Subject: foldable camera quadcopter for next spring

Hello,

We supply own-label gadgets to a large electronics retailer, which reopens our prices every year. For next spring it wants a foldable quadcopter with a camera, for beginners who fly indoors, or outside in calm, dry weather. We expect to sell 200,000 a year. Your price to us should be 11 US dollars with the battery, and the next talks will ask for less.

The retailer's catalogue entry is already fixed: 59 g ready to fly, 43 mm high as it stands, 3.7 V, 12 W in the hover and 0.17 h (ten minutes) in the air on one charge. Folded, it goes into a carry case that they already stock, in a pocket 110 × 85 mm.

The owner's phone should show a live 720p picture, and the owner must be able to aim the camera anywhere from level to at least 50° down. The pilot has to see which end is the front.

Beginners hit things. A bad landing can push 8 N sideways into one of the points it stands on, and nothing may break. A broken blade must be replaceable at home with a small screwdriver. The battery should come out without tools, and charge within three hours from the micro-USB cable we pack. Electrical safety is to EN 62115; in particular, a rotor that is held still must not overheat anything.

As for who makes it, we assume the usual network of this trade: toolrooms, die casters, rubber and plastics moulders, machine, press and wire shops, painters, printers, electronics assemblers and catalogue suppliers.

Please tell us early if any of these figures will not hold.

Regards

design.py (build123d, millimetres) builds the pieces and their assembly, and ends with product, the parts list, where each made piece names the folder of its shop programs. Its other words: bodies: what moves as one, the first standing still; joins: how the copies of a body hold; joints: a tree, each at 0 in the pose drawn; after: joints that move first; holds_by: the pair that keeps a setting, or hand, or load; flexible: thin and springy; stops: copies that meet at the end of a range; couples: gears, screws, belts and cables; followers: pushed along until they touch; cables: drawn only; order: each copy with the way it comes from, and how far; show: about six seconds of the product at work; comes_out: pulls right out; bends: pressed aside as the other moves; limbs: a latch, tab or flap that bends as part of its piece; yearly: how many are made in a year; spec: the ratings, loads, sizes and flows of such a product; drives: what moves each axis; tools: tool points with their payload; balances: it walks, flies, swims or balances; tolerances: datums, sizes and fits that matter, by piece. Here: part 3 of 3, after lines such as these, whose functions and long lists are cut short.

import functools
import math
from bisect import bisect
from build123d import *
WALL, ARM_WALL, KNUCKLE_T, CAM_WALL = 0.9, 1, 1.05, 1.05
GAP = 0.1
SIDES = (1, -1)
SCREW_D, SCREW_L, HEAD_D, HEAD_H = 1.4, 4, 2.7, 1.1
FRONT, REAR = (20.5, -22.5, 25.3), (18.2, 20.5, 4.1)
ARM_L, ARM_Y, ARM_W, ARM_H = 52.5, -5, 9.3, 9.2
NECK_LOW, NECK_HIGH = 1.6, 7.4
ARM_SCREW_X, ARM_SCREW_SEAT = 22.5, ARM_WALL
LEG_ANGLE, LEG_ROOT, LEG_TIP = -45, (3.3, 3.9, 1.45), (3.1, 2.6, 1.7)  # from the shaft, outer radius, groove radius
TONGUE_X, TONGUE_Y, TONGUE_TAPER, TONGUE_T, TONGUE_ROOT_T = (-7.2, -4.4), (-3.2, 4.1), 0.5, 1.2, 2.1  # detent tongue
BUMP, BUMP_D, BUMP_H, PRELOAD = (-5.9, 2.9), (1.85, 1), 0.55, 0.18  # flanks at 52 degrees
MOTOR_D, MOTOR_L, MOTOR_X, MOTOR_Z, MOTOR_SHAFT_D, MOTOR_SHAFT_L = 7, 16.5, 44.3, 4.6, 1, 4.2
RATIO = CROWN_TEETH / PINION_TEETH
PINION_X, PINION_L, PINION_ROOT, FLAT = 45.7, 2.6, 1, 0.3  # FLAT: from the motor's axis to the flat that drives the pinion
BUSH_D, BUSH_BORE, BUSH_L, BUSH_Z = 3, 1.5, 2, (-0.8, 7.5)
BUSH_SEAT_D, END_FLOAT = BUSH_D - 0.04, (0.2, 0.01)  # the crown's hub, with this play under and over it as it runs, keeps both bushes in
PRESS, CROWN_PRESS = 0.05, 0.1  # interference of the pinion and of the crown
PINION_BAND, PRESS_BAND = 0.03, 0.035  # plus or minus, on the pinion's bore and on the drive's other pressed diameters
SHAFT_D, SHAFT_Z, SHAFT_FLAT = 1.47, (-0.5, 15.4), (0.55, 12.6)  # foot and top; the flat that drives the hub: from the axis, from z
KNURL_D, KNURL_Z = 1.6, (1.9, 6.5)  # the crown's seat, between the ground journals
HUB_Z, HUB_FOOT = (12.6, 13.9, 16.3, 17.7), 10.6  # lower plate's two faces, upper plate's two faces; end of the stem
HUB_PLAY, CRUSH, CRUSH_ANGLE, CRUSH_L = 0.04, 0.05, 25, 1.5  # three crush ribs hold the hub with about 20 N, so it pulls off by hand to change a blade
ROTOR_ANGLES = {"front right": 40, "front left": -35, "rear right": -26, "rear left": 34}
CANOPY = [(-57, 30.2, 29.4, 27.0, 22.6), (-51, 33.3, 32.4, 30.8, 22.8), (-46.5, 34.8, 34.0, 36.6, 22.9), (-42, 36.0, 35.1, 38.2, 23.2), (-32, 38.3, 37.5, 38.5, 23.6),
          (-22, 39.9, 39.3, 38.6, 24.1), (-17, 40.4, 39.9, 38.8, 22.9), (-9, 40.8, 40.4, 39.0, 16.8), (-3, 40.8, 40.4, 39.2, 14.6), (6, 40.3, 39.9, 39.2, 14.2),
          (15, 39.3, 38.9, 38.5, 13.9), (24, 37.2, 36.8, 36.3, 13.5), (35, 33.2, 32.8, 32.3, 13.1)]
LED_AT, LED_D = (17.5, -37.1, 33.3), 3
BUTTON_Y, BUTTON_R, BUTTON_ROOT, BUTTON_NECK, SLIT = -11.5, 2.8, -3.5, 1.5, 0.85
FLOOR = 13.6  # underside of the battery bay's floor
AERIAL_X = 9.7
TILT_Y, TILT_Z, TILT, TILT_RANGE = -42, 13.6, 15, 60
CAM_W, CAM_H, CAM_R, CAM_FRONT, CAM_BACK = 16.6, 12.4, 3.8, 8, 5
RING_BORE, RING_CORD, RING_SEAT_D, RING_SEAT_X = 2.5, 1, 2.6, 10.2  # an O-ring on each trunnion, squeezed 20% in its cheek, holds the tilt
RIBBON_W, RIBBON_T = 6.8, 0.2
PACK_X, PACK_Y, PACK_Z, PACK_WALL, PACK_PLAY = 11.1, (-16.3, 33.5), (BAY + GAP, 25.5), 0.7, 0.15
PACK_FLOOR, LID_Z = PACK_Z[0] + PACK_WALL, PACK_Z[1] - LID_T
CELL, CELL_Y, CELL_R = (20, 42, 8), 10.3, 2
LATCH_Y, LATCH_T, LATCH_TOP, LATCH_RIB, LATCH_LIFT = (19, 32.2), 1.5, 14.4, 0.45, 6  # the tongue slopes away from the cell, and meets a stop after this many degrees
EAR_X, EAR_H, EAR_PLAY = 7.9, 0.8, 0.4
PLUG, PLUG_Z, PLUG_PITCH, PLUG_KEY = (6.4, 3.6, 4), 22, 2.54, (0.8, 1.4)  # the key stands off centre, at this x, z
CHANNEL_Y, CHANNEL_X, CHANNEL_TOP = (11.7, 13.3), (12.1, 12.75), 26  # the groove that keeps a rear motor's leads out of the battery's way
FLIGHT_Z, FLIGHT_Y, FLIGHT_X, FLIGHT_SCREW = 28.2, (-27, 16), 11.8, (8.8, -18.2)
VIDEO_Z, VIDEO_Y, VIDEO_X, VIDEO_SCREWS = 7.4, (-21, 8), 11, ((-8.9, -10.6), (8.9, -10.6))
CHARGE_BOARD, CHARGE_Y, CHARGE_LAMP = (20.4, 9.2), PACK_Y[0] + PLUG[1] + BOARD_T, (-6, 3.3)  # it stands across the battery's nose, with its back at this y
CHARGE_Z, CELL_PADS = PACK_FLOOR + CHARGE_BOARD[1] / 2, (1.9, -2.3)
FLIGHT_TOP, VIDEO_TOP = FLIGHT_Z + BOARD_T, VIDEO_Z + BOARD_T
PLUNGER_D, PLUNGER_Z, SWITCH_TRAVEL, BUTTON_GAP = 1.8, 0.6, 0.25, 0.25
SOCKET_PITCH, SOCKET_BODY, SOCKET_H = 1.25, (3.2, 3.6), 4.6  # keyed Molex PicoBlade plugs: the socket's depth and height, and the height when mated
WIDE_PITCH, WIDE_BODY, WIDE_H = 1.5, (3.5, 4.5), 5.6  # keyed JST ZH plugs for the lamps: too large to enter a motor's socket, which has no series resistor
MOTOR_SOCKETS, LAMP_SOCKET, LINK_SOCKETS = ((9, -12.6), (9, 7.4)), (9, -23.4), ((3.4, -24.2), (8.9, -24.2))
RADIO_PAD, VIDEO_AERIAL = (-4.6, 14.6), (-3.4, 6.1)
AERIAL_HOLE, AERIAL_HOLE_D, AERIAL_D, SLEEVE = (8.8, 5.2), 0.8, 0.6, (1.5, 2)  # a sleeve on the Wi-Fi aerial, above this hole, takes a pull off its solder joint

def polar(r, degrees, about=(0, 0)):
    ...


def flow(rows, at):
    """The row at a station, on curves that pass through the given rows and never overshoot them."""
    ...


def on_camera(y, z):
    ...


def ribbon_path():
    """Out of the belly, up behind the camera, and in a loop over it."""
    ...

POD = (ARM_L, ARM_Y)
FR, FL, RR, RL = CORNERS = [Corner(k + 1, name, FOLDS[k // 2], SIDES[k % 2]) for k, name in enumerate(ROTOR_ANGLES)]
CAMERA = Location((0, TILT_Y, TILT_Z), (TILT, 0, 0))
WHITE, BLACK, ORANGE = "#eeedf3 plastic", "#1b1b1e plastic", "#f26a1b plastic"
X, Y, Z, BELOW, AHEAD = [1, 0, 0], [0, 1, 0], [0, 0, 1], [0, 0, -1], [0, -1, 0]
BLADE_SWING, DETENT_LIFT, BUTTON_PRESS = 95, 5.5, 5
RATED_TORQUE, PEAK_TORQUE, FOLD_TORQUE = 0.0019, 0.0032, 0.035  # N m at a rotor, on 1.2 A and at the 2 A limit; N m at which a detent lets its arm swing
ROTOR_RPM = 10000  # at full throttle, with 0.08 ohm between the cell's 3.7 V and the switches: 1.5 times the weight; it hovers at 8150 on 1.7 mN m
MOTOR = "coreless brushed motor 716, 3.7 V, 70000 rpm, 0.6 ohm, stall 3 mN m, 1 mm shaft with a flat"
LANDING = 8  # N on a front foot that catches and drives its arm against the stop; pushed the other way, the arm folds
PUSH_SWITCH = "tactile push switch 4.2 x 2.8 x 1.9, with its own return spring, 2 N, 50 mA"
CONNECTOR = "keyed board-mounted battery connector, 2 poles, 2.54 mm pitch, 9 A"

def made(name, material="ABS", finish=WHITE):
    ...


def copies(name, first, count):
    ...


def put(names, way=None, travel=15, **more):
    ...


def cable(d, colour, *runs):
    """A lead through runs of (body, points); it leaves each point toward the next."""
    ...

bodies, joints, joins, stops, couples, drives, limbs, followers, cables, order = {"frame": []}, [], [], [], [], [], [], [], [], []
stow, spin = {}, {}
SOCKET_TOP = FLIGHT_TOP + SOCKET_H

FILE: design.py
for c in CORNERS:
    n, letter, way = c.number, "A" if c.hand > 0 else "B", list(c.motor.z_axis.direction)
    shell, cover = f"Arm shell {letter}-{2 - c.front}", f"{'Front' if c.front else 'Rear'} cover {letter}-1"
    can, axle, small, wheel, spindle, boss, cap = (f"{name}-{n}" for name in ("Motor", "Motor shaft", "Pinion", "Crown gear", "Rotor shaft", "Hub", "Hub cap"))
    bushes, arm_screws, hub_screws = copies("Bush", 2 * n - 1, 2), copies("Screw", 4 * n - 3, 4), copies("Screw", 15 + 2 * n, 2)
    blades = copies("Blade CW" if c.hand > 0 else "Blade CCW", 1 if c.front else 3, 2)
    arm, fold, rotor, armature, detent = (f"{c.name} {part}" for part in ("arm", "fold", "rotor", "motor", "detent"))
    hinges = [f"{c.name} blade {k}" for k in (1, 2)]
    bodies |= {arm: [shell, cover, can, *bushes, *arm_screws], armature: [axle, small], rotor: [wheel, spindle, boss, cap, *hub_screws], **{h: [b] for h, b in zip(hinges, blades)}}
    joins += [[bushes[0], cover, "press"], [bushes[1], shell, "press"], [small, axle, "press"], [wheel, spindle, "press"], [boss, spindle, "press"]]
    # For folding, the hub is turned across the arm and both blades lie along it; the rear arms go first
    stow[c] = {rotor: (c.heading + 90 - ROTOR_ANGLES[c.name]) % 360, hinges[0]: 90, hinges[1]: -90}
    spin[rotor] = -c.hand
    joints += [{"name": fold, "type": "hinge", "on": "frame", "moves": arm, "at": c.pivot, "axis": Z, "range": sorted((0, c.fold)), "holds_by": [detent, "Chassis-1"], "after": dict(stow[c])},
               {"name": rotor, "type": "hinge", "on": arm, "moves": rotor, "at": c.pod.position, "axis": Z},
               {"name": armature, "type": "hinge", "on": arm, "moves": armature, "at": c.motor.position, "axis": way},
               *({"name": h, "type": "hinge", "on": rotor, "moves": h, "at": place.position, "axis": Z, "range": [-BLADE_SWING, BLADE_SWING]} for h, place in zip(hinges, c.blades))]
    stops += [{"joint": fold, "at": at, "between": [shell, "Canopy-1" if c.front else "Chassis-1"]} for at in (0, c.fold)]
    stops += [{"joint": h, "at": s * BLADE_SWING, "between": [b, boss]} for h, b in zip(hinges, blades) for s in SIDES]
    couples.append({"follows": armature, "drive": rotor, "ratio": RATIO, "between": [small, wheel]})
    drives.append({"joint": rotor, "by": [can, axle], "rated": RATED_TORQUE, "peak": PEAK_TORQUE, "speed": 6 * ROTOR_RPM})
    ends = sorted(c.hand * y for y in (TONGUE_Y[0] + 0.2, TONGUE_Y[1] + 0.5))
    # The tongue stays pressed into its dimple; a push on the arm cams it out and along its track
    limbs.append({"name": detent, "of": cover, "box": [[TONGUE_X[0] - TONGUE_TAPER, ends[0], 0.5], [TONGUE_X[1] + 0.4, ends[1], NECK_LOW + TONGUE_T + 0.2]],
                  "at": c.on(BUMP[0], TONGUE_Y[0] + 0.2, NECK_LOW + TONGUE_T / 2).position, "axis": [c.hand * v for v in way], "range": [0, DETENT_LIFT]})
    followers.append({"joint": detent, "between": [detent, "Chassis-1"], "toward": -1})
    order += [{"group": f"{c.name} motor", "steps": [put([can, axle]), put(small, way, 6)]},
              {"group": f"{c.name} gear", "steps": [put(spindle), put(wheel, Z, 15)]},
              {"group": f"{c.name} cover", "steps": [put(cover), put(bushes[0], Z, 5)]},
              {"group": f"{c.name} rotor", "steps": [put(cap), put(blades, BELOW, 8), put(boss, BELOW, 8), put(hub_screws, BELOW, 6)]},
              {"group": arm, "steps": [put(shell), put(bushes[1], BELOW, 10), put(f"@{c.name} gear", BELOW, 18), put(f"@{c.name} motor", BELOW, 10), put(f"@{c.name} cover", BELOW, 8), put(arm_screws, BELOW, 6)]}]
    # Motor leads: round the screw boss, out through the knuckle, and in a slack loop to their socket; the rear ones rise in their channel
    (sx, sy), top = MOTOR_SOCKETS[not c.front], SOCKET_TOP
    colours = ("red", "blue") if c.hand > 0 else ("white", "black")  # plus, minus; a clockwise motor turns a clockwise rotor
    for k, colour in zip(SIDES, colours[::-1] if c.front else colours):
        inside = [(MOTOR_X - MOTOR_L, ARM_Y + 1.9 * k, MOTOR_Z), (26.5, ARM_Y + 1.9 * k, MOTOR_Z), (ARM_SCREW_X, ARM_Y + 2.4 * k, MOTOR_Z), (12, ARM_Y - 0.5 + 0.5 * k, MOTOR_Z + 0.3 * k),
                  (0, -4.3, MOTOR_Z + 0.4 * k), (-3, -3.5, MOTOR_Z + 0.4 * k)]
        y, e, groove = sy + k * SOCKET_PITCH / 2, 0.4 * k, sum(CHANNEL_Y) / 2 - 0.33 * k
        loop = ([(13.6, -22.3, 30.5 + e), (11.4, -20.3, 31.2 + e), (8.2, -19.8, 31.5 + e), (6.2, -17.8, 31.6 + e), (8.2, -15.8, 31.7 + e), (12.4, -15.8 + e, 32 + e),
                 (14 - e, y - 1, 34.6), (11.3, y, top + 2.9), (sx, y, top + 0.8), (sx, y, top)] if c.front else
                [(11.6, 22.6, 9.1 + e), (10.3, 25, 9.8 + e), (12, 27.2, 11.2 + e), (14, 25.2, 12.4 + e), (14, 21, 12.7 + e), (13.9, 16.6, 12.9 + e), (13.5, groove + 0.6, 14.6 + e),
                 (12.65, groove, 17.6), (12.6, groove, 20), (12.5, groove, CHANNEL_TOP), (12.4, groove - 0.3, 30), (11.9, y + 2.5, top + 0.5), (10.7, y, top + 2.5), (sx, y, top + 0.8), (sx, y, top)])
        cables.append(cable(0.6, colour, (arm, *(c.on(*p).position for p in inside)), ("frame", *((c.side * x, y, z) for x, y, z in loop))))
for front, rear in ((FR, RR), (FL, RL)):
    next(j for j in joints if j["name"] == f"{front.name} fold")["after"] |= {**stow[rear], f"{rear.name} fold": rear.fold}

# Rails: the cell gives 3.7 V, 3.4 A hovering and 7 A at full throttle, through its protection board, two 20 AWG leads, the charging board and the keyed connector under the flight board.
#   There a regulator makes 3.0 V, 40 mA, for the controller, inertial sensor, barometer, radio and power button. The controller reads the cell, and trims the throttle before it sags under 3.1 V.
#   The video board steps down to 3.3 V, 350 mA, at up to full duty, and from that to the camera's 2.8 and 1.2 V.
#   Out of the craft, the battery takes 5 V at its USB socket, and its own charger fills the cell with 300 mA in a little over 2 hours.
# Motors: 1.1 A hovering and 1.6 A at full throttle each, from one low-side MOSFET, flywheel diode and 10 milliohm shunt each, by a 28 AWG pair and a keyed plug.
#   The controller holds each to its plug's 2 A, and stops all four when one stays at that limit for 0.2 s, as a blocked rotor does.
#   Below a third of full throttle a blocked rotor never reaches 2 A, so it also stops them when one draws over half of its standstill current at that throttle for 0.5 s.
# Lamps: 10 mA each from the controller's lamp transistor and an 82 ohm resistor, by a pair and a 1.5 mm plug each. Camera: supplies, clock, control and 8-bit pixel bus by its ribbon from the video board, which a three-wire lead feeds and links.
# There are no brakes or encoders. The handset's stop command cuts all four MOSFETs. The power button does too, and then the controller
#   holds the link low, which shuts the video board's converter, and sleeps until the next press.
for k, colour in zip(SIDES, ("red", "black")):
    x, z = k * CELL_PADS[0], CHARGE_Z + CELL_PADS[1]
    cables.append(cable(1, colour, ("battery", (x, CHARGE_Y, z), (x, CELL_Y - CELL[1] / 2, z))))
    for s in SIDES:
        x, y, top = LED_AT[0] + 1.25 * k, LAMP_SOCKET[1] + k * WIDE_PITCH / 2, FLIGHT_TOP + WIDE_H
        cables.append(cable(0.5, colour, ("frame", *((s * u, v, w) for u, v, w in (
            (x, LED_AT[1] + 4, LED_AT[2]), (x, LED_AT[1] + 4.6, LED_AT[2]), (x - 1.6, -29.6 + 0.5 * k, 34.6), (11.4, y - 1.2, top + 2.5), (LAMP_SOCKET[0], y, top + 0.7), (LAMP_SOCKET[0], y, top))))))
# The video lead is 70 long. Its slack lies in an S ahead of the battery, so that it is plugged in, or pulled, with the belly held 45 mm away.
for k, colour in zip((-1, 0, 1), ("red", "black", "yellow")):
    (x0, y0), (x1, y1), e, low, y = *LINK_SOCKETS, k * SOCKET_PITCH, VIDEO_TOP + SOCKET_H, -27.4 + 0.7 * k
    cables.append(cable(0.6, colour, ("frame", (x0 + e, y0, SOCKET_TOP), (x0 + e, y0, SOCKET_TOP + 0.6), (x0 + e, y0 - 2.2, SOCKET_TOP + 2.6), (x0 + e, y0 - 4.4, SOCKET_TOP), (x0 + e, y0 - 4.4, 28.8),
                                      (x0 + e + 2.2, y - 0.3, 26.3 + 0.4 * k), (8.8, y, 26), (10.9, y, 23.9), (8.8, y, 21.8), (-8.6, y, 21.4), (-10.8, y, 19.2), (-8.6, y, 17),
                                      (x1 - 4, y + 1, 17), (x1 - 0.8, y1 + e - 0.4, 15.8), (x1, y1 + e, FLOOR), (x1, y1 + e, low))))
conductors = [ribbon_path() @ (k / 40) for k in range(41)]
cables.append(cable(RIBBON_T / 2, "#b9620f", ("frame", *conductors[:33]), ("camera", *conductors[37:])))
cables.append(cable(0.5, "white", ("frame", (*RADIO_PAD, FLIGHT_TOP), (*RADIO_PAD, 32), (RADIO_PAD[0] + 1, 12, 35.5), (-2.5, 2, 36.5), (-3.5, -8, 36.5))))  # radio aerial
cables.append(cable(AERIAL_D, "white", ("frame", (*VIDEO_AERIAL, VIDEO_TOP), (*VIDEO_AERIAL, VIDEO_TOP + 2.2), (-1.2, 5.7, VIDEO_TOP + 4.4), (6.6, 5.3, VIDEO_TOP + 4.5), *((*AERIAL_HOLE, VIDEO_TOP + z) for z in (SLEEVE[1] + 0.4, SLEEVE[1], 0)),
                                   (*AERIAL_HOLE, VIDEO_Z), (*AERIAL_HOLE, VIDEO_Z - 0.4), (9.2, 7, 5.1), (AERIAL_X, 8.9, 4.2), (AERIAL_X, 9.3, 2.9), (AERIAL_X + 1.6, 10.6, 0.8), (14, 15, 0.4), (16, 28, 0.4))))  # Wi-Fi aerial

CAMERA_PARTS = ["Camera case-1", "Camera back-1", "Camera module-1", "Bezel-1", "Lens ring-1", "Friction ring-1", "Friction ring-2"]
ON_FLIGHT_BOARD, ON_VIDEO_BOARD = ["Power switch-1", *copies("Two pole socket", 1, 4), *copies("Wide pitch socket", 1, 2), "Three pole socket-1"], ["Ribbon socket-1", "Three pole socket-2"]
ON_CHARGING_BOARD = ["Battery socket-1", "Charging socket-1"]
BUTTON_BEND = BUTTON_ROOT + 0.28 * (BUTTON_Y - BUTTON_ROOT)  # the neck bends all along, and tips the button about this line
PLUGS = copies("Two pole plug", 1, 4) + copies("Wide pitch plug", 1, 2) + copies("Three pole plug", 1, 2)
PRESSED = [("Pinion", [0, 0, PINION_L / 2], MOTOR_SHAFT_D - PRESS, PINION_BAND), ("Hub", [0, 0, HUB_Z[0]], SHAFT_D + 2 * HUB_PLAY, PRESS_BAND),  # one core pin forms the hub's bore and ribs
           ("Rotor shaft", [0, 0, sum(KNURL_Z) / 2], KNURL_D, PRESS_BAND), ("Crown gear", [0, 0, sum(KNURL_Z) / 2], KNURL_D - CROWN_PRESS, PRESS_BAND),
           *((f"{name} {letter}", [ARM_L, hand * ARM_Y, z + BUSH_L / 2], BUSH_SEAT_D, PRESS_BAND)
             for name, z in (("Front cover", BUSH_Z[0]), ("Rear cover", BUSH_Z[0]), ("Arm shell", BUSH_Z[1])) for letter, hand in zip("AB", SIDES))]
folded = {name: value for c in CORNERS for name, value in stow[c].items()}
product = {
    "name": "Folding camera quadcopter",
    "yearly": 200000,
    "balances": True,
    "pieces": dict([
        *(made(name) for name in ("Chassis", "Canopy", "Belly cover", "Camera mount", "Camera case", "Camera back",
                                  "Arm shell A", "Arm shell B", "Rear cover A", "Rear cover B")),
        *(made(name, finish=ORANGE) for name in ("Front cover A", "Front cover B")),  # they show the pilot which end is the front
        *(made(name, finish=BLACK) for name in ("Eye", "Bezel", "Hub", "Hub cap")),
        *(made(name, "PP", BLACK) for name in ("Blade CW", "Blade CCW")), made("Battery tray", "PP"), made("Battery lid", "PP"),
        *(made(name, "PC", "#7d6f76 clear") for name in ("Lamp cover right", "Lamp cover left")),
        made("Belly window", "PC", BLACK), made("Lens ring", finish="#c9c9cf paint"), made("Pinion", "PA6", "white plastic"), made("Crown gear", "acetal (POM)", "white plastic"),
        made("Rotor shaft", "stainless steel 420", "stainless steel"), made("Barometer foam", "foam", "black foam"), made("Cell pad", "foam", "black foam"),
        *(made(name, "FR4", "green plastic") for name in ("Flight board", "Video board", "Charging board")),
        ("Motor", {"bought": MOTOR, "material": "steel", "finish": "nickel", "grams": 2.6}),
        ("Motor shaft", {"bought": MOTOR, "material": "steel", "finish": "steel", "grams": 0.12}),
        ("Bush", {"bought": "oiled sintered bronze bush 1.5 x 3 x 2", "material": "sintered bronze", "finish": "bronze", "grams": 0.07}),
        ("Cell", {"bought": "lithium polymer cell 802040, 3.7 V 600 mAh 15 C, 42 long with its protection board and thermistor", "finish": "aluminium", "grams": 12.5}),
        ("Charging socket", {"bought": "micro-USB B receptacle, 5 V 1.8 A", "material": "steel", "finish": "nickel", "grams": 0.2}),
        ("Battery socket", {"bought": CONNECTOR + ", socket", "material": "PA6", "finish": "white plastic", "grams": 0.2}),
        ("Battery header", {"bought": CONNECTOR + ", header", "material": "PA6", "finish": "white plastic", "grams": 0.2}),

        ("Camera module", {"bought": "camera module 8 x 8, OV2640 sensor with JPEG encoder, 720p, 80 degrees, 8-bit parallel port, 3.3 V 0.15 W", "finish": BLACK, "grams": 0.4}),
        ("Camera ribbon", {"bought": "flat flexible cable, polyimide, 24 ways, stiffened tail 12.5 x 0.3 at 0.5 mm", "finish": "#b9620f plastic", "grams": 0.1, "flexible": True}),
        ("Ribbon socket", {"bought": "clamp socket for flat cable, 24 ways at 0.5 mm, for a tail of 12.5 x 0.3", "material": "PA6", "finish": "#d9cfb0 plastic", "grams": 0.25}),
        ("Power switch", {"bought": PUSH_SWITCH, "finish": "nickel", "grams": 0.04}),
        ("Switch plunger", {"bought": PUSH_SWITCH, "finish": BLACK, "grams": 0.01}),
        *((f"{word} pole {kind}", {"bought": f"1.25 mm wire-to-board {kind}, {poles} poles, 2 A", "material": "PA6", "finish": "#efe9d8 plastic", "grams": 0.025 * poles})
          for word, poles in (("Two", 2), ("Three", 3)) for kind in ("socket", "plug")),
        *((f"Wide pitch {kind}", {"bought": f"1.5 mm wire-to-board {kind}, JST ZH, 2 poles, 1 A", "material": "PA6", "finish": "#efe9d8 plastic", "grams": 0.06}) for kind in ("socket", "plug")),
        ("Friction ring", {"bought": f"ORING {RING_BORE}x{RING_CORD}", "material": "rubber NBR", "finish": "black rubber"}),
        ("Aerial sleeve", {"bought": "glue-lined heat-shrink sleeve 1.5, as shrunk on its wire", "material": "HDPE", "finish": BLACK, "grams": 0.003}),
        ("Lamp", {"bought": "LED 3", "finish": "clear"}),
        ("Screw", {"bought": f"TAPPING {SCREW_D}x{SCREW_L}", "finish": "nickel"})]),
    "bodies": bodies | {"plunger": ["Switch plunger-1"], "camera": CAMERA_PARTS, "battery": ["Battery tray-1", "Battery lid-1", "Cell-1", "Cell pad-1", "Charging board-1", *ON_CHARGING_BOARD]},
    "joins": joins + [
        ["Lamp cover right-1", "Canopy-1", "glue"], ["Lamp cover left-1", "Canopy-1", "glue"], ["Barometer foam-1", "Canopy-1", "glue"],
        *([name, "Canopy-1", "glue"] for name in copies("Eye", 1, 2)), *([name, "Chassis-1", "glue"] for name in copies("Lamp", 1, 2)),
        ["Battery header-1", "Flight board-1", "solder"], ["Belly cover-1", "Chassis-1", "snap"], ["Belly window-1", "Belly cover-1", "glue"],
        ["Camera back-1", "Camera case-1", "snap"], ["Bezel-1", "Camera case-1", "glue"], ["Lens ring-1", "Camera case-1", "glue"],
        *([name, "Flight board-1", "solder"] for name in ON_FLIGHT_BOARD), *([name, "Video board-1", "solder"] for name in ON_VIDEO_BOARD),
        *([name, name.replace("plug", "socket"), "press"] for name in PLUGS), ["Camera ribbon-1", "Ribbon socket-1", "clamp"],
        *([name, "Charging board-1", "solder"] for name in ON_CHARGING_BOARD), ["Battery lid-1", "Battery tray-1", "snap"], ["Cell pad-1", "Cell-1", "glue"]],
    "joints": joints + [
        {"name": "camera tilt", "type": "hinge", "on": "frame", "moves": "camera", "at": CAMERA.position, "axis": X, "range": [-TILT, TILT_RANGE - TILT], "holds_by": ["Friction ring-1", "Camera mount-1"]},
        {"name": "power switch", "type": "slide", "on": "frame", "moves": "plunger", "at": [0, BUTTON_Y, FLIGHT_Z], "axis": Z, "range": [-SWITCH_TRAVEL, 0]},
        {"name": "battery", "type": "slide", "on": "frame", "moves": "battery", "at": [0, PACK_Y[1], PLUG_Z], "axis": Y, "range": [0, PACK_Y[1] - PACK_Y[0]], "comes_out": True,
         "after": {"battery latch": LATCH_LIFT}, "holds_by": ["battery latch", "Chassis-1"]}],
    "stops": stops + [{"joint": "camera tilt", "at": -TILT, "between": ["Camera back-1", "Belly cover-1"]}, {"joint": "camera tilt", "at": TILT_RANGE - TILT, "between": ["Camera back-1", "Camera mount-1"]},
                      {"joint": "battery", "at": 0, "between": ["Battery tray-1", "Chassis-1"]}, {"joint": "battery latch", "at": LATCH_LIFT, "between": ["battery latch", "Battery lid-1"]}],
    "tolerances": {name: {"features": [{"at": at, "d": d, "size": [-band, band]}]} for name, at, d, band in PRESSED},
    "couples": couples,
    "drives": drives,
    "limbs": limbs + [
        {"name": "power button", "of": "Canopy-1", "box": [[-BUTTON_R - 0.05, BUTTON_Y - BUTTON_R - 0.05, FLIGHT_Z], [BUTTON_R + 0.05, BUTTON_Y + BUTTON_R + 0.05, 42]],
         "at": [0, BUTTON_BEND, flow(CANOPY, BUTTON_BEND)[1] - WALL / 2], "axis": X, "range": [0, BUTTON_PRESS]},
        {"name": "battery latch", "of": "Battery tray-1", "box": [[-EAR_X - 0.3, LATCH_Y[0], 2], [EAR_X + 0.3, LATCH_Y[1] + 0.2, PACK_FLOOR + GAP]],
         "at": [0, LATCH_Y[0], PACK_FLOOR - LATCH_T / 2], "axis": X, "range": [0, LATCH_LIFT]}],
    "followers": followers + [{"joint": "power switch", "between": ["Switch plunger-1", "power button"], "toward": 1}],
    "bends": [["Camera ribbon-1", name] for name in CAMERA_PARTS[:3]],
    "tools": [{"on": "Camera module-1", "at": [0, *on_camera(-CAM_FRONT, 0)], "payload_kg": 0}],
    "cables": cables,
    "order": order + [
        {"group": "canopy", "steps": [put("Canopy-1"), put(["Lamp cover right-1", "Lamp cover left-1"], Z, 6), put(["Eye-1", "Eye-2"], AHEAD, 8), put("Barometer foam-1", BELOW, 25)]},
        {"group": "camera", "steps": [put("Camera case-1"), put("Camera module-1", list(CAMERA.y_axis.direction), 10), put("Camera back-1", list(CAMERA.y_axis.direction), 6),
                                      put("Lens ring-1", list(-CAMERA.y_axis.direction), 4), put("Bezel-1", list(-CAMERA.y_axis.direction), 4),
                                      put("Friction ring-1", X, 3), put("Friction ring-2", [-1, 0, 0], 3)]},
        {"group": "flight board", "steps": [put("Flight board-1"), put([*ON_FLIGHT_BOARD, "Switch plunger-1"], Z, 4), put("Battery header-1", BELOW, 4)]},
        {"group": "video board", "steps": [put("Video board-1"), put([*ON_VIDEO_BOARD, "Aerial sleeve-1"], Z, 4)]},
        {"group": "charging board", "steps": [put("Charging board-1"), put(ON_CHARGING_BOARD, AHEAD, 4)]},
        {"group": "battery", "steps": [put("Battery tray-1"), put("Cell pad-1", Z), put(["Cell-1", "@charging board"], Z), put("Battery lid-1", Z)]},  # cell and board go in soldered together
        put("Chassis-1"), put(["Lamp-1", "Lamp-2"], Z, 20), put("@flight board", Z), put(copies("Screw", 34, 2), Z),
        *(put(f"@{c.name} arm", Z, 30) for c in CORNERS), put(PLUGS[:-1], Z, 6), put("@canopy", Z, 35), put(copies("Screw", 25, 6), BELOW, 30),
        {"group": "belly", "steps": [put("Belly cover-1"), put("Belly window-1", BELOW, 4), put("@video board", Z), put(copies("Screw", 36, 2), Z), put("@camera", Z), put("Camera mount-1", Z),
                                     put(copies("Screw", 31, 2), Z), put("Camera ribbon-1", in_place="threaded"), put(PLUGS[-1], Z, 6)]},
        put("@belly", BELOW, 20), put("Screw-33", BELOW), *(put(f"@{c.name} rotor", Z, 10) for c in CORNERS), put("@battery", Y, 55)],
    "show": [{"move": {"power button": BUTTON_PRESS}, "seconds": 0.2}, {"move": {"power button": 0}, "light": True, "seconds": 0.2},
             {"move": {name: 720 * way for name, way in spin.items()} | {"camera tilt": TILT_RANGE - TILT}, "seconds": 1.4, "steady": True},
             {"move": {name: 1440 * way for name, way in spin.items()} | {"camera tilt": -TILT}, "seconds": 1.4, "steady": True},
             {"move": {name: value + 1440 * spin.get(name, 0) for name, value in folded.items()}, "seconds": 1},
             {"move": {f"{c.name} fold": c.fold for c in (RR, RL)}, "seconds": 1},
             {"move": {f"{c.name} fold": c.fold for c in (FR, FL)}, "seconds": 1}],
    "spec": {"grams": 59, "size": [None, None, 43], "volts": 3.7, "watts": 12, "run_hours": 0.17,
             "loads": [*({"joint": f"{c.name} fold", "newton_metres": FOLD_TORQUE} for c in CORNERS), *({"joint": name, "newton_metres": PEAK_TORQUE} for name in spin),
                       *({"on": f"Front cover {hand}-1", "newtons": LANDING, "way": AHEAD, "at": c.on(*polar(LEG_TIP[0] + LEG_TIP[2] + 0.4, LEG_ANGLE, POD), 0.5 - FRONT[2]).position} for hand, c in zip("AB", (FR, FL)))]},
}
